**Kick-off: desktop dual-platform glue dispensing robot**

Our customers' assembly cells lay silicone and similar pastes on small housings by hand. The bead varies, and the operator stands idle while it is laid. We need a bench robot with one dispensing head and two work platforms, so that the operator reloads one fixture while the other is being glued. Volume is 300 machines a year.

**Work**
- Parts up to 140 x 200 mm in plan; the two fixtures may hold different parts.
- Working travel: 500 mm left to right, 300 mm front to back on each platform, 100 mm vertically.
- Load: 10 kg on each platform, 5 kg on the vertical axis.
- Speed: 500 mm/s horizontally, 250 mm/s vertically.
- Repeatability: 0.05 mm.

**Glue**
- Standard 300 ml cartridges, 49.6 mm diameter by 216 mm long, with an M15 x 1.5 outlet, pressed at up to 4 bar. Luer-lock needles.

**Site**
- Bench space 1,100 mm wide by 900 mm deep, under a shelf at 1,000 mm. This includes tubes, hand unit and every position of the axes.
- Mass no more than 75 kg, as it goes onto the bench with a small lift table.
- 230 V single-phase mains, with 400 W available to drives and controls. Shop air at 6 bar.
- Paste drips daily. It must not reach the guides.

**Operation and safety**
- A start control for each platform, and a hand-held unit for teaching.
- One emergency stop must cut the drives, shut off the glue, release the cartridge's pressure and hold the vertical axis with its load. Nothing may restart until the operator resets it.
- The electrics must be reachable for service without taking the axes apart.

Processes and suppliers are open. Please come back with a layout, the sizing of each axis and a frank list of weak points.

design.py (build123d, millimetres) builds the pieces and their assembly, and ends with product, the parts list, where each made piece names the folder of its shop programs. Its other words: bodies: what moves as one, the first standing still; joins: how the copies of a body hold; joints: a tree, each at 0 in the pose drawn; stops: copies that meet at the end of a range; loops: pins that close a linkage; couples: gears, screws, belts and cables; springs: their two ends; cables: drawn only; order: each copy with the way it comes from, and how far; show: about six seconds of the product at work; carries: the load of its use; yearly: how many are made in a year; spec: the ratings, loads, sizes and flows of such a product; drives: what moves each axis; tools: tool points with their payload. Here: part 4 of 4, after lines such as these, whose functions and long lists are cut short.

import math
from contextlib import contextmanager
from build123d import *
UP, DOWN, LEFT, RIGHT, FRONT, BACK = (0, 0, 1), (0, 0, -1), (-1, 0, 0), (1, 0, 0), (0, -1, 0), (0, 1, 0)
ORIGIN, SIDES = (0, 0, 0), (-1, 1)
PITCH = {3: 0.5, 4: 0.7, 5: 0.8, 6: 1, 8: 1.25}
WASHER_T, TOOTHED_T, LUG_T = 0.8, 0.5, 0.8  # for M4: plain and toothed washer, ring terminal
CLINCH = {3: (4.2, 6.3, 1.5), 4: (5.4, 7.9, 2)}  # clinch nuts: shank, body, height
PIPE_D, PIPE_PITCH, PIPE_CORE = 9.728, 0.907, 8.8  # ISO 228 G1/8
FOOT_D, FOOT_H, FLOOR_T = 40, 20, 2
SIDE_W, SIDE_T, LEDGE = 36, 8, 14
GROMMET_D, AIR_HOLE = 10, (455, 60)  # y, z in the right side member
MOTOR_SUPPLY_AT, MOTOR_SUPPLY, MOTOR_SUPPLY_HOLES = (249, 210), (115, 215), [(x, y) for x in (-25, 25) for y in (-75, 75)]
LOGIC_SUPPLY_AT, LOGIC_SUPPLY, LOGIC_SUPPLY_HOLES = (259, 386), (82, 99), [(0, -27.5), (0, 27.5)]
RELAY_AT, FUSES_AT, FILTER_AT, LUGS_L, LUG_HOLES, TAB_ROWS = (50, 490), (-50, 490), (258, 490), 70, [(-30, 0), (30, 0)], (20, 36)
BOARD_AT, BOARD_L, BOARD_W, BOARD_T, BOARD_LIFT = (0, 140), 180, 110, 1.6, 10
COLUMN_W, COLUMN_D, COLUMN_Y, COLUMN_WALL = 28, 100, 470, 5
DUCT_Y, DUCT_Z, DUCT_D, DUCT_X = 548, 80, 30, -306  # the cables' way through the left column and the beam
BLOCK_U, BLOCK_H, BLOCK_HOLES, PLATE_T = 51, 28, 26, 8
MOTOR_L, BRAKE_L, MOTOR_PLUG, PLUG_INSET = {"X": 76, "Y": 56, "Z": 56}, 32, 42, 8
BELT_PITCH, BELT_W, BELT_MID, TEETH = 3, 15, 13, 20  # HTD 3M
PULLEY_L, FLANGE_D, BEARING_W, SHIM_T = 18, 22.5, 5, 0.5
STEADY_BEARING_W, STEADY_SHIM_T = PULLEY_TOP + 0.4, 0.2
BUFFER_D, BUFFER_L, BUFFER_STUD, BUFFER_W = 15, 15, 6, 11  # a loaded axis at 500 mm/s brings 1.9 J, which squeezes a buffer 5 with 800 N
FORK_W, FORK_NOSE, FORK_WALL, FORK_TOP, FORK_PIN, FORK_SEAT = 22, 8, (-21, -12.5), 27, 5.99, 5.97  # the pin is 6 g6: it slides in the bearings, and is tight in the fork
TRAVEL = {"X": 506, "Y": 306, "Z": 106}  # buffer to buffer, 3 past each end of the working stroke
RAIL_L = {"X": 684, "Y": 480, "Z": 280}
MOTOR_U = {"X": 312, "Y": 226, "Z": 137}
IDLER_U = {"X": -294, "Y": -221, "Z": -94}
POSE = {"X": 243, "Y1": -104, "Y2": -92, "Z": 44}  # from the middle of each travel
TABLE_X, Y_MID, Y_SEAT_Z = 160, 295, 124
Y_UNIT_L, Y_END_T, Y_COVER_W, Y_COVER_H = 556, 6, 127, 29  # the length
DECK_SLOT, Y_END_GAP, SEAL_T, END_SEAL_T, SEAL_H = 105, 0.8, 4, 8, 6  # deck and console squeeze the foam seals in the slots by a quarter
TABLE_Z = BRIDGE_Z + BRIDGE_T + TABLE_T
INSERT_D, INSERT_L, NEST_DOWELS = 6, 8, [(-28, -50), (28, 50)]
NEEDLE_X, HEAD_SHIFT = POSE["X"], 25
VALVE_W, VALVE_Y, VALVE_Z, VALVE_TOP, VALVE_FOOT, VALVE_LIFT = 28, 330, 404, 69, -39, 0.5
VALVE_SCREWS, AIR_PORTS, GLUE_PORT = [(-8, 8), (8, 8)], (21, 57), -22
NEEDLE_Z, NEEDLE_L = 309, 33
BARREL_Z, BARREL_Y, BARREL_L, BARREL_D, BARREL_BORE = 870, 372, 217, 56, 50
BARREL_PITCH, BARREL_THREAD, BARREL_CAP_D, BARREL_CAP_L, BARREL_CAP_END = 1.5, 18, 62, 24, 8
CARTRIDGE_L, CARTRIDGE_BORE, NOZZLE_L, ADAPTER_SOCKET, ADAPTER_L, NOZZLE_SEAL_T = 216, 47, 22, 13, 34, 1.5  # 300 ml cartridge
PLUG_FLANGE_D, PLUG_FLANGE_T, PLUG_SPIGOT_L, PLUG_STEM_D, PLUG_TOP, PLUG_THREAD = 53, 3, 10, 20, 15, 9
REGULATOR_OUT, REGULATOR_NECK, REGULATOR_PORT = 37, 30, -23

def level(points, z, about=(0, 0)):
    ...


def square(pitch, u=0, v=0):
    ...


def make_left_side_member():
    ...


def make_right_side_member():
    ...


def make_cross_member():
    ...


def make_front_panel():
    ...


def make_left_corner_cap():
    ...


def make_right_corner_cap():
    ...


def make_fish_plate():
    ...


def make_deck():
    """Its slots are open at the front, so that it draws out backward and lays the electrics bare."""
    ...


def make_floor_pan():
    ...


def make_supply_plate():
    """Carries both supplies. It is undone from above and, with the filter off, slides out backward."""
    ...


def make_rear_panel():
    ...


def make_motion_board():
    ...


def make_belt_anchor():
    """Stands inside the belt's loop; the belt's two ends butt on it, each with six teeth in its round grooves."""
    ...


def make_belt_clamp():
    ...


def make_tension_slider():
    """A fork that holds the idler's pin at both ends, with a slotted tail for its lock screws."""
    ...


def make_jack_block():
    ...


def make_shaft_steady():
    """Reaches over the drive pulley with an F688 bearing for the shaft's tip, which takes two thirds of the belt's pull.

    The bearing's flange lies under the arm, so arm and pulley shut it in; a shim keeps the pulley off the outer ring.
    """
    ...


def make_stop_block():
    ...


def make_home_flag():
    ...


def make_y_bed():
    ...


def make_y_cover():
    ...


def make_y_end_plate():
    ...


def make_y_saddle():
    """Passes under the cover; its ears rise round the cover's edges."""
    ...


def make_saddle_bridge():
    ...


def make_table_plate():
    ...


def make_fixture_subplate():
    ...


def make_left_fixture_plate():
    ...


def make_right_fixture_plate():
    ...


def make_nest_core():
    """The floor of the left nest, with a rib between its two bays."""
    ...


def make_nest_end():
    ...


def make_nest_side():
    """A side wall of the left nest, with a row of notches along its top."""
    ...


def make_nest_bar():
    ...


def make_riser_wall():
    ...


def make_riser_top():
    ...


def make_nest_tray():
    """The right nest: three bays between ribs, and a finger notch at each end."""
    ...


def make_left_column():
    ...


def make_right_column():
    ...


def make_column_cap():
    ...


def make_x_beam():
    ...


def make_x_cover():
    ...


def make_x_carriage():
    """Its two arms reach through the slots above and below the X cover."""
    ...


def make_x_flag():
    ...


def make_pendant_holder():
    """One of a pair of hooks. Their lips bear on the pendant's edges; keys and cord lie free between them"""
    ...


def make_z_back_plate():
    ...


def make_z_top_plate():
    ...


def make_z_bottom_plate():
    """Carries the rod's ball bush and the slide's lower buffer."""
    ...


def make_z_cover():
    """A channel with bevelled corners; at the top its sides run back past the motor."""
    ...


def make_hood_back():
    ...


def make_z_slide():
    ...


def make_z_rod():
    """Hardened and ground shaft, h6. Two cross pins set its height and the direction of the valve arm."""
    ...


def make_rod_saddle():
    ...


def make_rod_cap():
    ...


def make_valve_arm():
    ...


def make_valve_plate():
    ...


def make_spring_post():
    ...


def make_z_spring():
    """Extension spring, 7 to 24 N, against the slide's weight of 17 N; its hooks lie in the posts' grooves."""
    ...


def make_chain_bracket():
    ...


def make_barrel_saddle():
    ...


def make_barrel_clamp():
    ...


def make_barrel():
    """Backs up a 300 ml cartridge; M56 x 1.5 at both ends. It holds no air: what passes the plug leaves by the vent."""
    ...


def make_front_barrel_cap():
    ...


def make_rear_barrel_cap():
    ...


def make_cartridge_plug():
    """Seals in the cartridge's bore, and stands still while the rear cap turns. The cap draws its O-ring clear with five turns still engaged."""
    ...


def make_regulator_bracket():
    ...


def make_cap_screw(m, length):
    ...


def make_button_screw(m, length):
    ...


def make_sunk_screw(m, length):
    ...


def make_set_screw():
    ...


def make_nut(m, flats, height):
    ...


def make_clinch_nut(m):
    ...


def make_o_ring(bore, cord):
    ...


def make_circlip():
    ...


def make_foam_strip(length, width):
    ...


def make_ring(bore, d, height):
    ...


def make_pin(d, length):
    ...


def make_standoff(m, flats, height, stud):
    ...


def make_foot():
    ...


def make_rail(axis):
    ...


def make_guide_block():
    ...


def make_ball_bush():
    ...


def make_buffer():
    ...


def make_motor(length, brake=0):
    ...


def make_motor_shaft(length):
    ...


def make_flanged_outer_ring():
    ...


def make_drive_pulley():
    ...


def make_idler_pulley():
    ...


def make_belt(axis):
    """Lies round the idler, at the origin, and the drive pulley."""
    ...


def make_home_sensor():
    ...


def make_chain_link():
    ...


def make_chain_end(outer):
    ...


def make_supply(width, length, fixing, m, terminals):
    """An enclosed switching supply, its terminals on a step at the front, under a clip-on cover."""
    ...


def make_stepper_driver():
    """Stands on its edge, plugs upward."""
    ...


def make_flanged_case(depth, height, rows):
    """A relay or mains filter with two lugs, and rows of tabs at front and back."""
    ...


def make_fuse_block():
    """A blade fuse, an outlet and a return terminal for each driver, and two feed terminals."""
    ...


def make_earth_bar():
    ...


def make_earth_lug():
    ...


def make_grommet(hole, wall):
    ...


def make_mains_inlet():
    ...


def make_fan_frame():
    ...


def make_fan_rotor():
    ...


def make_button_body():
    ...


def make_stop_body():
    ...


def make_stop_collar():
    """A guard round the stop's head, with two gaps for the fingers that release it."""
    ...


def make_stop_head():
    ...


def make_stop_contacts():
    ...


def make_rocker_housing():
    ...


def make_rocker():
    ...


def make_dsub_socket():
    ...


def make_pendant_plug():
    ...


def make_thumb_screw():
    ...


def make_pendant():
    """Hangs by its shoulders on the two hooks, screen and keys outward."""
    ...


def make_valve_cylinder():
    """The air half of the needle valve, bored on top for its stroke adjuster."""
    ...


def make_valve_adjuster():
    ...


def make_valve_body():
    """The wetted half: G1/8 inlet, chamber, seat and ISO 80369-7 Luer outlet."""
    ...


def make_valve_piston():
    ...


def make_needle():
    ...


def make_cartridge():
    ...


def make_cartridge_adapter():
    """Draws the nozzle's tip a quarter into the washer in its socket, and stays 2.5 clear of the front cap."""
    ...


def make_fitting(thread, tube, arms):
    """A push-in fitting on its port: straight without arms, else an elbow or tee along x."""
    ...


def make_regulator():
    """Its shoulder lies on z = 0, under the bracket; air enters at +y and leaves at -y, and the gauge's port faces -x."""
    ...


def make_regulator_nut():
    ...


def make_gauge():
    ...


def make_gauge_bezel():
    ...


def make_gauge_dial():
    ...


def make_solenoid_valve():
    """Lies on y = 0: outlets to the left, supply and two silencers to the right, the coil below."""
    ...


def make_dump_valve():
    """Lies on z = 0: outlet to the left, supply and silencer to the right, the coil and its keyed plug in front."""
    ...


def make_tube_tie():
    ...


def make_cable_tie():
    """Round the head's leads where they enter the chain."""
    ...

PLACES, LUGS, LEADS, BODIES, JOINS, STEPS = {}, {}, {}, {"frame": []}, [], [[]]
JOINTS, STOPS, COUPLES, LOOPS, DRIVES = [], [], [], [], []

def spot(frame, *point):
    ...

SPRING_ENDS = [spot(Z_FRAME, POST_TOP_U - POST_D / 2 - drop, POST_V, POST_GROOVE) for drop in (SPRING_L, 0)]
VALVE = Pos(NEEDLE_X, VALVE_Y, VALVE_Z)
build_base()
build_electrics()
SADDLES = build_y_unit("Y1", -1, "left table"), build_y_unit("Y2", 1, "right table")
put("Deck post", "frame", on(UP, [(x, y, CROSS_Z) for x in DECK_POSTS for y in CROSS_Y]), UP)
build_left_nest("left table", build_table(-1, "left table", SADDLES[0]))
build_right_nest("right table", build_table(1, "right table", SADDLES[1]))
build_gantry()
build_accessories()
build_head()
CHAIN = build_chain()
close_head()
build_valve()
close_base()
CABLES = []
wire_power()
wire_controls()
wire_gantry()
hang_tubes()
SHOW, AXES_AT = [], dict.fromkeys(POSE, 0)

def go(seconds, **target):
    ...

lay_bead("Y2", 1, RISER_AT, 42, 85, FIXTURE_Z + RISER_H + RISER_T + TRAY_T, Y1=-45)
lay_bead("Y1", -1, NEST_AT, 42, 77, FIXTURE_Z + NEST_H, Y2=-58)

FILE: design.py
go(0.4, X=3 - TRAVEL["X"] / 2 - POSE["X"])
go(1.1, **dict.fromkeys(POSE, 0))


def placed(piece, shape):
    return [place * shape for place in PLACES[piece]]


if __name__ == "__main__":
    assembly = Compound(children=[
        *placed("Left side member", make_left_side_member()),  # Left side member
        *placed("Cross member", make_cross_member()),  # Cross member
        *placed("Right side member", make_right_side_member()),  # Right side member
        *placed("Toothed washer", make_ring(4.3, 8, TOOTHED_T)),  # Toothed washer
        *placed("Earth lug", make_earth_lug()),  # Earth lug
        *placed("Front panel", make_front_panel()),  # Front panel
        *placed("Button body", make_button_body()),  # Button body
        *placed("Button plunger", make_pin(14.5, 6.3)),  # Button plunger
        *placed("Button nut", make_nut(19, 22, 3)),  # Button nut
        *placed("Stop collar", make_stop_collar()),  # Stop collar
        *placed("Stop body", make_stop_body()),  # Stop body
        *placed("Stop head", make_stop_head()),  # Stop head
        *placed("Stop nut", make_ring(22, 29, 6)),  # Stop nut
        *placed("Stop contacts", make_stop_contacts()),  # Stop contacts
        *placed("Mains switch", make_rocker_housing()),  # Mains switch
        *placed("Mains rocker", make_rocker()),  # Mains rocker
        *placed("D-sub socket", make_dsub_socket()),  # D-sub socket
        *placed("Jack post", make_standoff(3, 5, 5, 6)),  # Jack post
        *placed("Left corner cap", make_left_corner_cap()),  # Left corner cap
        *placed("Fish plate", make_fish_plate()),  # Fish plate
        *placed("Right corner cap", make_right_corner_cap()),  # Right corner cap
        *placed("Y bed", make_y_bed()),  # Y bed
        *placed("Y rail", make_rail("Y")),  # Y rail
        *placed("Y guide block", make_guide_block()),  # Y guide block
        *placed("Y motor", make_motor(MOTOR_L["Y"])),  # Y motor
        *placed("Y motor shaft", make_motor_shaft(MOTOR_L["Y"])),  # Y motor shaft
        *placed("Drive pulley", make_drive_pulley()),  # Drive pulley
        *placed("Set screw", make_set_screw()),  # Set screw
        *placed("Idler pulley", make_idler_pulley()),  # Idler pulley
        *placed("Bearing inner ring", make_ring(6, 8.2, BEARING_W)),  # Bearing inner ring
        *placed("Bearing outer ring", make_ring(8.5, 13, BEARING_W)),  # Bearing outer ring
        *placed("Bearing spacer", make_ring(6.1, 8, PULLEY_L - 2 * BEARING_W)),  # Bearing spacer
        *placed("Bearing shim", make_ring(6.1, 8, SHIM_T)),  # Bearing shim
        *placed("Steady shim", make_ring(8.1, 10, STEADY_SHIM_T)),  # Steady shim
        *placed("Shaft steady", make_shaft_steady()),  # Shaft steady
        *placed("Steady bearing inner ring", make_ring(8, 10.7, BEARING_W)),  # Steady bearing inner ring
        *placed("Steady bearing outer ring", make_flanged_outer_ring()),  # Steady bearing outer ring
        *placed("Idler axle", make_pin(FORK_PIN, FORK_TOP - 1)),  # Idler axle
        *placed("Tension slider", make_tension_slider()),  # Tension slider
        *placed("Jack block", make_jack_block()),  # Jack block
        *placed("Y belt", make_belt("Y")),  # Y belt
        *placed("Belt anchor", make_belt_anchor()),  # Belt anchor
        *placed("Belt clamp", make_belt_clamp()),  # Belt clamp
        *placed("Buffer", make_buffer()),  # Buffer
        *placed("Stop block", make_stop_block()),  # Stop block
        *placed("Deck seal", make_foam_strip(Y_UNIT_L - 2 * Y_END_T, SEAL_T)),  # Deck seal
        *placed("End seal", make_foam_strip(DECK_SLOT + 4, END_SEAL_T)),  # End seal
        *placed("Home sensor", make_home_sensor()),  # Home sensor
        *placed("Grommet", make_grommet(GROMMET_D, SIDE_T)),  # Grommet
        *placed("Deck post", make_standoff(4, 7, 20, 7)),  # Deck post
        *placed("Y saddle", make_y_saddle()),  # Y saddle
        *placed("Home flag", make_home_flag()),  # Home flag
        *placed("Y end plate", make_y_end_plate()),  # Y end plate
        *placed("Y cover", make_y_cover()),  # Y cover
        *placed("Saddle bridge", make_saddle_bridge()),  # Saddle bridge
        *placed("Table plate", make_table_plate()),  # Table plate
        *placed("Thread insert", make_ring(4, INSERT_D, INSERT_L)),  # Thread insert
        *placed("Fixture subplate", make_fixture_subplate()),  # Fixture subplate
        *placed("Left fixture plate", make_left_fixture_plate()),  # Left fixture plate
        *placed("Washer M4", make_ring(4.3, 9, WASHER_T)),  # Washer M4
        *placed("Nest core", make_nest_core()),  # Nest core
        *placed("Nest end", make_nest_end()),  # Nest end
        *placed("Nest side", make_nest_side()),  # Nest side
        *placed("Nest bar", make_nest_bar()),  # Nest bar
        *placed("Right fixture plate", make_right_fixture_plate()),  # Right fixture plate
        *placed("Riser wall", make_riser_wall()),  # Riser wall
        *placed("Riser top", make_riser_top()),  # Riser top
        *placed("Nest tray", make_nest_tray()),  # Nest tray
        *placed("X beam", make_x_beam()),  # X beam
        *placed("X rail", make_rail("X")),  # X rail
        *placed("X guide block", make_guide_block()),  # X guide block
        *placed("X motor", make_motor(MOTOR_L["X"])),  # X motor
        *placed("X motor shaft", make_motor_shaft(MOTOR_L["X"])),  # X motor shaft
        *placed("X belt", make_belt("X")),  # X belt
        *placed("Nut M3", make_nut(3, 5.5, 2.4)),  # Nut M3
        *placed("X carriage", make_x_carriage()),  # X carriage
        *placed("X flag", make_x_flag()),  # X flag
        *placed("Left column", make_left_column()),  # Left column
        *placed("Upper duct bush", make_grommet(DUCT_D, COLUMN_WALL)),  # Upper duct bush
        *placed("Short grommet", make_grommet(GROMMET_D, COLUMN_WALL)),  # Short grommet
        *placed("Column cap", make_column_cap()),  # Column cap
        *placed("Right column", make_right_column()),  # Right column
        *placed("Lower duct bush", make_grommet(DUCT_D, SIDE_T + COLUMN_WALL)),  # Lower duct bush
        *placed("X cover", make_x_cover()),  # X cover
        *placed("Regulator bracket", make_regulator_bracket()),  # Regulator bracket
        *placed("Regulator", make_regulator()),  # Regulator
        *placed("Gauge dial", make_gauge_dial()),  # Gauge dial
        *placed("Gauge", make_gauge()),  # Gauge
        *placed("Gauge bezel", make_gauge_bezel()),  # Gauge bezel
        *placed("Air elbow", make_fitting(PIPE_D, 6, [1])),  # Air elbow
        *placed("Regulator nut", make_regulator_nut()),  # Regulator nut
        *placed("Glue regulator", make_regulator()),  # Glue regulator
        *placed("Glue regulator nut", make_regulator_nut()),  # Glue regulator nut
        *placed("Pendant holder", make_pendant_holder()),  # Pendant holder
        *placed("Pendant", make_pendant()),  # Pendant
        *placed("Pendant plug", make_pendant_plug()),  # Pendant plug
        *placed("Thumb screw", make_thumb_screw()),  # Thumb screw
        *placed("Z back plate", make_z_back_plate()),  # Z back plate
        *placed("Spring post", make_spring_post()),  # Spring post
        *placed("Z rail", make_rail("Z")),  # Z rail
        *placed("Z guide block", make_guide_block()),  # Z guide block
        *placed("Z motor", make_motor(MOTOR_L["Z"], BRAKE_L)),  # Z motor
        *placed("Z motor shaft", make_motor_shaft(MOTOR_L["Z"])),  # Z motor shaft
        *placed("Z belt", make_belt("Z")),  # Z belt
        *placed("Z slide", make_z_slide()),  # Z slide
        *placed("Z spring", make_z_spring()),  # Z spring
        *placed("Rod saddle", make_rod_saddle()),  # Rod saddle
        *placed("Z rod", make_z_rod()),  # Z rod
        *placed("Ball bush", make_ball_bush()),  # Ball bush
        *placed("Rod cap", make_rod_cap()),  # Rod cap
        *placed("Solenoid valve", make_solenoid_valve()),  # Solenoid valve
        *placed("Air fitting", make_fitting(PIPE_D, 6, [])),  # Air fitting
        *placed("Air tee", make_fitting(PIPE_D, 6, SIDES)),  # Air tee
        *placed("Chain bracket", make_chain_bracket()),  # Chain bracket
        *placed("Z bottom plate", make_z_bottom_plate()),  # Z bottom plate
        *placed("Z top plate", make_z_top_plate()),  # Z top plate
        *placed("Barrel saddle", make_barrel_saddle()),  # Barrel saddle
        *placed("Z cover", make_z_cover()),  # Z cover
        *placed("Hood back", make_hood_back()),  # Hood back
        *placed("Barrel", make_barrel()),  # Barrel
        *placed("Cartridge plug", make_cartridge_plug()),  # Cartridge plug
        *placed("Plug O-ring", make_o_ring(42, 2.5)),  # Plug O-ring
        *placed("Circlip", make_circlip()),  # Circlip
        *placed("Nozzle washer", make_ring(8, 14.8, NOZZLE_SEAL_T + 0.5)),  # Nozzle washer
        *placed("Front barrel cap", make_front_barrel_cap()),  # Front barrel cap
        *placed("Glue cartridge", make_cartridge()),  # Glue cartridge
        *placed("Cartridge adapter", make_cartridge_adapter()),  # Cartridge adapter
        *placed("Rear barrel cap", make_rear_barrel_cap()),  # Rear barrel cap
        *placed("Barrel clamp", make_barrel_clamp()),  # Barrel clamp
        *placed("Chain fixed end", make_chain_end(outer=False)),  # Chain fixed end
        *placed("Chain moving end", make_chain_end(outer=True)),  # Chain moving end
        *placed("Chain link", make_chain_link()),  # Chain link
        *placed("Valve arm", make_valve_arm()),  # Valve arm
        *placed("Valve plate", make_valve_plate()),  # Valve plate
        *placed("Valve cylinder", make_valve_cylinder()),  # Valve cylinder
        *placed("Valve adjuster", make_valve_adjuster()),  # Valve adjuster
        *placed("Valve body", make_valve_body()),  # Valve body
        *placed("Valve piston", make_valve_piston()),  # Valve piston
        *placed("Valve spring", make_ring(7, 9, 20)),  # Valve spring
        *placed("Valve elbow", make_fitting(5, 6, [1])),  # Valve elbow
        *placed("Glue elbow", make_fitting(PIPE_D, 8, [1])),  # Glue elbow
        *placed("Needle", make_needle()),  # Needle
        *placed("Floor pan", make_floor_pan()),  # Floor pan
        *placed("Clinch nut M3", make_clinch_nut(3)),  # Clinch nut M3
        *placed("Clinch nut M4", make_clinch_nut(4)),  # Clinch nut M4
        *placed("Supply plate", make_supply_plate()),  # Supply plate
        *placed("Motor supply", make_supply(*MOTOR_SUPPLY, MOTOR_SUPPLY_HOLES, 4, 9)),  # Motor supply
        *placed("Logic supply", make_supply(*LOGIC_SUPPLY, LOGIC_SUPPLY_HOLES, 3, 5)),  # Logic supply
        *placed("Stepper driver", make_stepper_driver()),  # Stepper driver
        *placed("Relay", make_flanged_case(34, 48, TAB_ROWS)),  # Relay
        *placed("Fuse block", make_fuse_block()),  # Fuse block
        *placed("Earth bar", make_earth_bar()),  # Earth bar
        *placed("Dump valve", make_dump_valve()),  # Dump valve
        *placed("Mains filter", make_flanged_case(44, 30, TAB_ROWS[:1])),  # Mains filter
        *placed("Board standoff", make_nut(3, 5.5, BOARD_LIFT)),  # Board standoff
        *placed("Motion board", make_motion_board()),  # Motion board
        *placed("Nut M4", make_nut(4, 7, 3.2)),  # Nut M4
        *placed("Foot", make_foot()),  # Foot
        *placed("Deck", make_deck()),  # Deck
        *placed("Rear panel", make_rear_panel()),  # Rear panel
        *placed("Mains inlet", make_mains_inlet()),  # Mains inlet
        *placed("Fan frame", make_fan_frame()),  # Fan frame
        *placed("Fan rotor", make_fan_rotor()),  # Fan rotor
        *placed("Tube tie", make_tube_tie()),  # Tube tie
        *placed("Cable tie", make_cable_tie()),  # Cable tie
        *placed("Dowel 4x10", make_pin(4, 10)),  # Dowel 4x10
        *placed("Dowel 4x20", make_pin(4, 20)),  # Dowel 4x20
        *placed("Dowel 5x16", make_pin(5, 16)),  # Dowel 5x16
        *placed("Dowel 5x35", make_pin(5, 35)),  # Dowel 5x35
        *placed("Dowel 5x50", make_pin(5, 50)),  # Dowel 5x50
        *placed("Dowel 6x28", make_pin(6, 28)),  # Dowel 6x28
        *placed("Dowel 8x28", make_pin(8, 28)),  # Dowel 8x28
        *placed("Button screw M3x10", make_button_screw(3, 10)),  # Button screw M3x10
        *placed("Button screw M3x12", make_button_screw(3, 12)),  # Button screw M3x12
        *placed("Button screw M3x6", make_button_screw(3, 6)),  # Button screw M3x6
        *placed("Button screw M3x8", make_button_screw(3, 8)),  # Button screw M3x8
        *placed("Button screw M4x10", make_button_screw(4, 10)),  # Button screw M4x10
        *placed("Button screw M4x12", make_button_screw(4, 12)),  # Button screw M4x12
        *placed("Button screw M4x16", make_button_screw(4, 16)),  # Button screw M4x16
        *placed("Button screw M4x20", make_button_screw(4, 20)),  # Button screw M4x20
        *placed("Button screw M4x30", make_button_screw(4, 30)),  # Button screw M4x30
        *placed("Button screw M4x6", make_button_screw(4, 6)),  # Button screw M4x6
        *placed("Button screw M4x8", make_button_screw(4, 8)),  # Button screw M4x8
        *placed("Button screw M5x8", make_button_screw(5, 8)),  # Button screw M5x8
        *placed("Cap screw M3x25", make_cap_screw(3, 25)),  # Cap screw M3x25
        *placed("Cap screw M3x35", make_cap_screw(3, 35)),  # Cap screw M3x35
        *placed("Cap screw M4x10", make_cap_screw(4, 10)),  # Cap screw M4x10
        *placed("Cap screw M4x12", make_cap_screw(4, 12)),  # Cap screw M4x12
        *placed("Cap screw M4x16", make_cap_screw(4, 16)),  # Cap screw M4x16
        *placed("Cap screw M4x20", make_cap_screw(4, 20)),  # Cap screw M4x20
        *placed("Cap screw M4x25", make_cap_screw(4, 25)),  # Cap screw M4x25
        *placed("Cap screw M4x30", make_cap_screw(4, 30)),  # Cap screw M4x30
        *placed("Cap screw M4x40", make_cap_screw(4, 40)),  # Cap screw M4x40
        *placed("Cap screw M4x45", make_cap_screw(4, 45)),  # Cap screw M4x45
        *placed("Cap screw M4x50", make_cap_screw(4, 50)),  # Cap screw M4x50
        *placed("Cap screw M5x12", make_cap_screw(5, 12)),  # Cap screw M5x12
        *placed("Cap screw M5x16", make_cap_screw(5, 16)),  # Cap screw M5x16
        *placed("Cap screw M5x25", make_cap_screw(5, 25)),  # Cap screw M5x25
        *placed("Cap screw M6x12", make_cap_screw(6, 12)),  # Cap screw M6x12
        *placed("Cap screw M6x16", make_cap_screw(6, 16)),  # Cap screw M6x16
        *placed("Sunk screw M3x8", make_sunk_screw(3, 8)),  # Sunk screw M3x8
        *placed("Sunk screw M4x10", make_sunk_screw(4, 10)),  # Sunk screw M4x10
        *placed("Sunk screw M4x20", make_sunk_screw(4, 20)),  # Sunk screw M4x20
        *placed("Sunk screw M4x8", make_sunk_screw(4, 8)),  # Sunk screw M4x8
        *placed("Sunk screw M6x20", make_sunk_screw(6, 20)),  # Sunk screw M6x20
    ])


def made(material, finish, *names, **more):
    return {name: {"folder": name.lower().replace(" ", "_"), "material": material, "finish": finish, **more} for name in names}


def bought(name, material, finish, grams, threads=(), **more):
    return {"bought": name, "material": material, "finish": finish, "grams": grams, **({"threads": list(threads)} if threads else {}), **more}


def thread(male, d, way, points, length, pitch=None):
    """Threads that start at the points and run against the way."""
    pitch = pitch or (PIPE_PITCH if d == PIPE_D else PITCH[d])
    return [{"male": male, "d": d, "pitch": pitch, "from": list(p), "to": list(Vector(p) - Vector(way) * length)} for p in points]


SILVER, ORANGE, BLACK = "#c9cccf paint", "#b4561c plastic", "black plastic"
STANDARDS = {"Cap": "ISO4762", "Button": "ISO7380", "Sunk": "ISO10642"}
GUIDES = {axis: f"profile rail 15 with two carriages, {length} long, 11.4 kN" for axis, length in RAIL_L.items()}
MOTORS = {"X": ("NEMA stepper motor 23, 56 x 76, D shaft 8 x 35, 1.9 N m, 2.8 A, with codable plug", 1040), "Y": ("NEMA stepper motor 23, 56 x 56, D shaft 8 x 35, 1.2 N m, 2.8 A, with codable plug", 680),
          "Z": ("NEMA stepper motor 23, 56 x 56, D shaft 8 x 35, 1.2 N m, 2.8 A, with 24 V power-off brake 2 N m and codable plugs", 1010)}
GLUE_VALVE = "air-driven needle dispensing valve, 4 to 6 bar, M5 air ports, G1/8 glue port"
PUSH_BUTTON = "stainless push button for a 19 mm hole, momentary, 1 NO, 5 A"
STOP_BUTTON = "emergency stop button 22 mm, 36 mm head, twist release, 2 NC"
MAINS_SWITCH = "lit rocker switch 33 x 27, cut-out 30.2 x 22.2, 2-pole, 16 A, 230 V"
CABLE_CHAIN = "cable drag chain 18 x 40, pitch 24, R38, snap-open crossbars, with end brackets"
REGULATORS = {"Regulator": "relieving air pressure regulator G1/8, 0.5 to 8.5 bar, with panel nut",
              "Glue regulator": "relieving air pressure regulator G1/8, 0.2 to 4 bar, with backflow check and panel nut"}
STEADY_BEARING = "flanged ball bearing F688ZZ, 8 x 16 x 5"
GAUGE = "regulator pressure gauge 40, 1 MPa, rear G1/8"
FAN = "axial fan 60 x 60 x 25, 24 V 2 W, 38 m3/h"
PLUG = "D-sub 9 plug, moulded, with thumb screws"
PIPE_STUD = thread(True, PIPE_D, UP, [ORIGIN], 7)
REGULATOR_THREADS = thread(True, REGULATOR_NECK, DOWN, [ORIGIN], 10, 1.5) + [t for way in (FRONT, BACK, LEFT) for t in thread(False, PIPE_D, way, [(20 * way[0], 20 * way[1], REGULATOR_PORT)], 9)]
CAP_THREAD = thread(False, BARREL_D, UP, [(0, 0, BARREL_CAP_L)], 13, BARREL_PITCH)

PIECES = {
    **made("aluminium 6063-T6", "anodised aluminium", "Left side member", "Right side member", "Cross member", "Front panel", "Y bed", "Y cover", "Left column", "Right column", "X beam", "X cover"),
    **made("aluminium 6061-T6", "anodised aluminium", "Belt anchor", "Jack block", "Shaft steady", "Stop block", "Y saddle", "Saddle bridge", "Table plate", "X carriage", "Z back plate", "Z top plate",
           "Z bottom plate", "Z slide", "Rod saddle", "Rod cap", "Valve arm", "Valve plate", "Barrel saddle", "Barrel clamp"),
    **made("aluminium 6061-T6", "#5c6062 paint", "Left corner cap", "Right corner cap", "Y end plate"),
    **made("aluminium 6061-T6", "#3a3c3f anodised", "Barrel",
           threads=thread(True, BARREL_D, DOWN, [ORIGIN], BARREL_THREAD, BARREL_PITCH) + thread(True, BARREL_D, UP, [(0, 0, BARREL_L)], BARREL_THREAD, BARREL_PITCH)),
    **made("aluminium 6061-T6", "black anodised", "Front barrel cap", "Rear barrel cap", threads=CAP_THREAD),
    **made("aluminium 6061-T6", "anodised aluminium", "Cartridge plug", threads=thread(False, PIPE_D, UP, [(0, 0, PLUG_TOP)], PLUG_THREAD)),
    **made("aluminium 5052-H32", "anodised aluminium", "Deck", "Column cap"),
    **made("aluminium 5052-H32", "aluminium", "Supply plate"),
    **made("aluminium 7075-T6", "anodised aluminium", "Tension slider"),
    **made("steel DC01", "zinc steel", "Floor pan", "Fish plate", "Belt clamp", "Home flag", "X flag"),
    **made("mild steel S235", "zinc steel", "Chain bracket", "Regulator bracket"),
    **made("hardened shaft steel", "ground steel", "Z rod"),
    **made("steel DC01", "#8d9092 paint", "Z cover", "Hood back", "Rear panel"),
    **made("steel DC01", SILVER, "Pendant holder"),
    **made("stainless steel 303", "stainless steel", "Spring post"),
    **made("spring steel", "steel", "Z spring"),
    **made("phenolic laminate", ORANGE, "Fixture subplate", "Left fixture plate", "Right fixture plate", "Riser wall", "Riser top"),
    **made("acetal (POM)", BLACK, "Nest core", "Nest end", "Nest side", "Nest bar", "Nest tray"),
    **made("FR4", "green plastic", "Motion board"),
    **{name: {"bought": f"{STANDARDS[name.split()[0]]} {name.split()[2]}"} for name in PLACES if " screw M" in name},
    "Set screw": {"bought": "ISO4026 M4x4"},
    "Nut M3": {"bought": "ISO4032 M3"},
    "Nut M4": {"bought": "ISO4032 M4"},
    "Washer M4": {"bought": "ISO7089 M4"},
    **{f"Clinch nut M{m}": {"bought": f"CLINCH M{m}"} for m in CLINCH},
    **{name: {"bought": "ISO2338 " + name.split()[1]} for name in PLACES if name.startswith("Dowel")},
    "Bearing inner ring": {"bought": "BEARING 686"},
    "Bearing outer ring": {"bought": "BEARING 686"},
    "Plug O-ring": {"bought": "ORING 42x2.5"},
    "Steady bearing inner ring": bought(STEADY_BEARING, "bearing steel", "ground steel", 1.5),
    "Steady bearing outer ring": bought(STEADY_BEARING, "bearing steel", "ground steel", 3),
    "Bearing spacer": bought("spacer sleeve 6 x 8 x 8", "steel", "steel", 1.3),
    "Bearing shim": bought("shim washer 6 x 8 x 0.5", "steel", "steel", 0.1),
    "Steady shim": bought("shim washer 8 x 10 x 0.2", "steel", "steel", 0.04),
    "Idler axle": bought("hardened and ground pin 6 g6 x 26", "steel", "ground steel", 5.7),
    "Ball bush": bought("linear ball bush 16 x 28 x 37, flanged, 774 N", "bearing steel", "ground steel", 120),
    "Circlip": bought("shaft circlip DIN 471 20 x 1.2, groove 19 x 1.3", "spring steel", "blackened steel", 1.3, flexible=True),
    "Thread insert": bought("threaded insert M4 in M6 x 8, self-locking", "stainless steel 303", "stainless steel", 1,
                            thread(True, INSERT_D, DOWN, [ORIGIN], INSERT_L) + thread(False, 4, DOWN, [ORIGIN], INSERT_L)),
    "Deck seal": bought("self-adhesive closed-cell foam strip 6 x 4", "foam", "dark grey plastic", 1.5),
    "End seal": bought("self-adhesive closed-cell foam strip 6 x 8", "foam", "dark grey plastic", 0.4),
    "Foot": bought("rubber machine foot 40 x 20 with M8 stud", "rubber", "black rubber", 55, thread(True, 8, DOWN, [(0, 0, FOOT_H)], 23)),
    "Deck post": bought("hexagon standoff M4 x 20, male-female", "brass", "brass", 7, thread(True, 4, UP, [ORIGIN], 7) + thread(False, 4, UP, [(0, 0, 20)], 9)),
    "Board standoff": bought("hexagon standoff M3 x 10, female-female", "brass", "brass", 1.7, thread(False, 3, DOWN, [ORIGIN], BOARD_LIFT)),
    "Jack post": bought("D-sub jack post M3 x 5", "brass", "nickel", 1, thread(True, 3, UP, [ORIGIN], 6) + thread(False, 3, UP, [(0, 0, 5)], 4)),
    **{f"{axis} rail": bought(name, "bearing steel", "ground steel", round(1.45 * RAIL_L[axis])) for axis, name in GUIDES.items()},
    **{f"{axis} guide block": bought(name, "bearing steel", "ground steel", 180, thread(False, 4, UP, level(square(BLOCK_HOLES), BLOCK_H), 5)) for axis, name in GUIDES.items()},
    **{f"{axis} motor": bought(name, "laminated steel", "black paint", grams) for axis, (name, grams) in MOTORS.items()},
    **{f"{axis} motor shaft": bought(name, "stainless steel 303", "ground steel", 25) for axis, (name, _) in MOTORS.items()},
    **{f"{axis} belt": bought(f"open timing belt HTD 3M, 15 wide, steel cords, {2 * (u - IDLER_U[axis]) + TEETH * BELT_PITCH:.0f} long", "rubber", "black rubber", round(0.08 * (u - IDLER_U[axis])))
       for axis, u in MOTOR_U.items()},
    "Drive pulley": bought("timing pulley HTD 3M, 20 teeth, 15 mm belt, bore 8", "aluminium 6061", "aluminium", 13, thread(False, 4, BACK, [(0, 8, -4)], 4) + thread(False, 4, RIGHT, [(8, 0, -4)], 4)),
    "Idler pulley": bought("idler timing pulley HTD 3M, 20 teeth, 15 mm belt, seats 13", "aluminium 6061", "aluminium", 8),
    "Buffer": bought("polyurethane buffer 15 x 15, 80 Shore A, stud M4 x 6", "polyurethane", "#d9a520 plastic", 5, thread(True, 4, UP, [ORIGIN], BUFFER_STUD)),
    "Home sensor": bought("slotted optical switch, 5 mm slot, 24 V NPN, with plug", "pbt", BLACK, 4),
    **{name: bought(CABLE_CHAIN, "PA6", BLACK, 7) for name in ("Chain link", "Chain fixed end", "Chain moving end")},
    "Motor supply": bought("switching power supply, 230 V to 24 V, 14.6 A, 350 W, with terminal cover", "aluminium", "aluminium", 760, thread(False, 4, DOWN, level(MOTOR_SUPPLY_HOLES, 0), 5)),
    "Logic supply": bought("switching power supply, 230 V to 24 V, 2.2 A, 50 W, with terminal cover", "aluminium", "aluminium", 230, thread(False, 3, DOWN, level(LOGIC_SUPPLY_HOLES, 0), 5)),
    "Stepper driver": bought("two-phase microstep driver 20 to 50 V, 4.2 A peak, with alarm output and codable plugs", "aluminium", "black paint", 280),
    "Relay": bought("flanged power relay, coil 24 V 2 W, 3 NO, 25 A 250 V", "pbt", BLACK, 140),
    "Fuse block": bought("blade fuse block with negative bus, 32 V, four fuses of 5 A", "pbt", BLACK, 70),
    "Earth bar": bought("earth terminal bar, 8 ways", "brass", "brass", 80),
    "Mains filter": bought("mains filter 250 V 6 A", "steel", "nickel", 130),
    "Earth lug": bought("ring terminal M4 for the earth wire", "copper", "tin", 1),
    "Toothed washer": bought("toothed lock washer DIN 6797 A 4.3", "spring steel", "zinc steel", 0.2),
    "Grommet": bought("snap-in nylon grommet, hole 10, wall 8", "PA6", BLACK, 0.4),
    "Short grommet": bought("snap-in nylon grommet, hole 10, wall 5", "PA6", BLACK, 0.3),
    "Lower duct bush": bought("snap-in nylon grommet, hole 30, wall 13", "PA6", BLACK, 1.8),
    "Upper duct bush": bought("snap-in nylon grommet, hole 30, wall 5", "PA6", BLACK, 1),
    "Mains inlet": bought("IEC appliance inlet C14, 10 A, with fuse T5A, screwed, 4.8 mm tabs", "pa6", BLACK, 18),
    "Fan frame": bought(FAN, "pbt", BLACK, 38),
    "Fan rotor": bought(FAN, "pbt", "dark grey plastic", 26),
    "Button body": bought(PUSH_BUTTON, "stainless steel 304", "stainless steel", 22, thread(True, 19, UP, [ORIGIN], 16, 1)),
    "Button plunger": bought(PUSH_BUTTON, "stainless steel 304", "chrome", 4),
    "Button nut": bought(PUSH_BUTTON, "brass", "nickel", 4, thread(False, 19, DOWN, [ORIGIN], 3, 1)),
    "Stop body": bought(STOP_BUTTON, "pa6", "#e8921e plastic", 14, thread(True, 22, UP, [ORIGIN], 13, 1.5)),
    "Stop head": bought(STOP_BUTTON, "pa6", "#b3172b plastic", 14),
    "Stop nut": bought(STOP_BUTTON, "pa6", "grey plastic", 4, thread(False, 22, DOWN, [ORIGIN], 6, 1.5)),
    "Stop contacts": bought(STOP_BUTTON, "pa6", "grey plastic", 28),
    "Stop collar": bought("guard collar 52 for a 22 mm hole", "ABS", "#e8892a plastic", 6),
    "Mains switch": bought(MAINS_SWITCH, "pa66", BLACK, 12),
    "Mains rocker": bought(MAINS_SWITCH, "pc", "#7a1220 plastic", 4),
    "D-sub socket": bought("D-sub 9 panel socket", "steel", "nickel", 7),
    "Pendant plug": bought(PLUG, "PVC", "#d2691e plastic", 22),
    "Thumb screw": bought(PLUG, "steel", "#d2691e plastic", 3, thread(True, 3, DOWN, [(0, 0, -19)], 5)),
    "Pendant": bought("teach pendant with screen and keypad, 24 V 3 W, RS232, USB", "ABS", "#7a3418 plastic", 420),
    "Valve cylinder": bought(GLUE_VALVE, "aluminium", "#b8741f paint", 85, thread(False, 5, FRONT, [(0, -VALVE_W / 2, z) for z in AIR_PORTS], 5) + thread(False, 10, UP, [(0, 0, VALVE_TOP)], 7, 0.5)),
    "Valve adjuster": bought(GLUE_VALVE, "aluminium", "dark grey paint", 10, thread(True, 10, UP, [(0, 0, VALVE_TOP)], 7, 0.5)),
    "Valve body": bought(GLUE_VALVE, "stainless steel 303", "stainless steel", 220,
                         thread(False, PIPE_D, FRONT, [(0, -VALVE_W / 2, GLUE_PORT)], 8) + thread(True, 7, UP, [(0, 0, NEEDLE_Z + NEEDLE_L - VALVE_Z)], 6, 2.5)),
    "Valve piston": bought(GLUE_VALVE, "stainless steel 420", "ground steel", 15),
    "Valve spring": bought(GLUE_VALVE, "spring steel", "steel", 2),
    "Needle": bought("dispensing needle 14 G, half inch, Luer lock", "stainless steel 304", "stainless steel", 5, thread(False, 7, UP, [(0, 0, NEEDLE_L)], 6, 2.5)),
    "Glue cartridge": bought("glue cartridge 300 ml, full", "HDPE", "white plastic", 360, thread(True, 15, DOWN, [(0, 0, -22)], 16, 1.5)),
    "Cartridge adapter": bought("cartridge outlet fitting M15 x 1.5, 8 mm tube", "stainless steel 303", "stainless steel", 60, thread(False, 15, DOWN, [ORIGIN], 13, 1.5)),
    "Tube tie": bought("nylon tie 4.8 wide, drawn tight and cropped", "PA6", BLACK, 0.3, flexible=True),
    "Cable tie": bought("nylon tie 4.8 x 120, drawn tight and cropped", "PA6", BLACK, 0.6, flexible=True),
    "Nozzle washer": bought("sealing washer 8 x 14.8 x 2", "rubber FKM", "black rubber", 0.4),
    "Glue elbow": bought("elbow fitting G1/8, 8 mm tube, 10 bar", "PP", "#1d2f9a plastic", 8, PIPE_STUD),
    "Valve elbow": bought("one-touch elbow PL6-M5, 10 bar", "pbt", BLACK, 6, thread(True, 5, UP, [ORIGIN], 4)),
    "Air elbow": bought("one-touch elbow PL6-01, G1/8, 10 bar", "pbt", BLACK, 11, PIPE_STUD),
    "Air tee": bought("push-in branch tee G1/8, 6 mm tube, 10 bar", "pbt", BLACK, 14, PIPE_STUD),
    "Air fitting": bought("one-touch straight fitting PC6-01, G1/8, 10 bar", "brass", "nickel", 10, PIPE_STUD),
    **{piece: bought(name, "aluminium", "black paint", 170, REGULATOR_THREADS) for piece, name in REGULATORS.items()},
    **{piece + " nut": bought(name, "pa6", "#c81e3c plastic", 4, thread(False, REGULATOR_NECK, DOWN, [ORIGIN], 7, 1.5)) for piece, name in REGULATORS.items()},
    "Gauge": bought(GAUGE, "steel", "black paint", 55, PIPE_STUD),
    "Gauge bezel": bought(GAUGE, "steel", "chrome", 6),
    "Dump valve": bought("pneumatic solenoid valve 3/2, G1/8, 24 V DC 3 W, closed at rest", "aluminium", "aluminium", 106,
                         thread(False, PIPE_D, LEFT, [(-13.5, 0, 9)], 8) + thread(False, PIPE_D, RIGHT, [(13.5, -8, 9)], 8)),
    "Gauge dial": bought(GAUGE, "acrylic", "white plastic", 3),

    "Solenoid valve": bought("pneumatic solenoid valve 5/2, G1/8, 24 V DC 3 W", "aluminium", "aluminium", 121,
                             thread(False, PIPE_D, LEFT, [(-13.5, 9, -9.5), (-13.5, 9, 9.5)], 8) + thread(False, PIPE_D, RIGHT, [(13.5, 9, 0)], 8)),
}

product = {
    "name": "Desktop dual-table glue dispensing robot",
    "yearly": 300,
    "pieces": PIECES,
    "bodies": BODIES,
    "joins": JOINS,
    "joints": JOINTS,
    "stops": STOPS,
    "couples": COUPLES,
    "loops": LOOPS,
    "drives": DRIVES,
    "tools": [{"on": "Valve plate-1", "at": [NEEDLE_X, VALVE_Y, NEEDLE_Z], "payload_kg": 5},
              *[{"on": f"Table plate-{k}", "at": [s * TABLE_X, Y_MID + POSE[f"Y{k}"], TABLE_Z], "payload_kg": 10} for k, s in zip((1, 2), SIDES)]],
    "springs": [{"copy": "Z spring-1", "from": ["slide", SPRING_ENDS[0]], "to": ["head", SPRING_ENDS[1]]},
                {"copy": "Valve spring-1", "from": ["valve", spot(VALVE, 0, 0, 42)], "to": ["slide", spot(VALVE, 0, 0, 62)]}],
    "cables": CABLES,  # the air and glue tubes among them
    "order": STEPS[0],
    "show": SHOW,
    "carries": [{"on": ["Left fixture plate-1"], "newtons": 100}, {"on": ["Right fixture plate-1"], "newtons": 100}, {"on": ["Valve plate-1"], "newtons": 50}],
    "spec": {"grams": 60000, "volts": 230, "watts": 400,
             "flows": [{"of": "glue", "bar": 4, "in": spot(VALVE, 0, -VALVE_W / 2, GLUE_PORT), "out": [NEEDLE_X, VALVE_Y, NEEDLE_Z + 2], "open": {"valve": VALVE_LIFT}, "shut": {"valve": 0}}]},
}
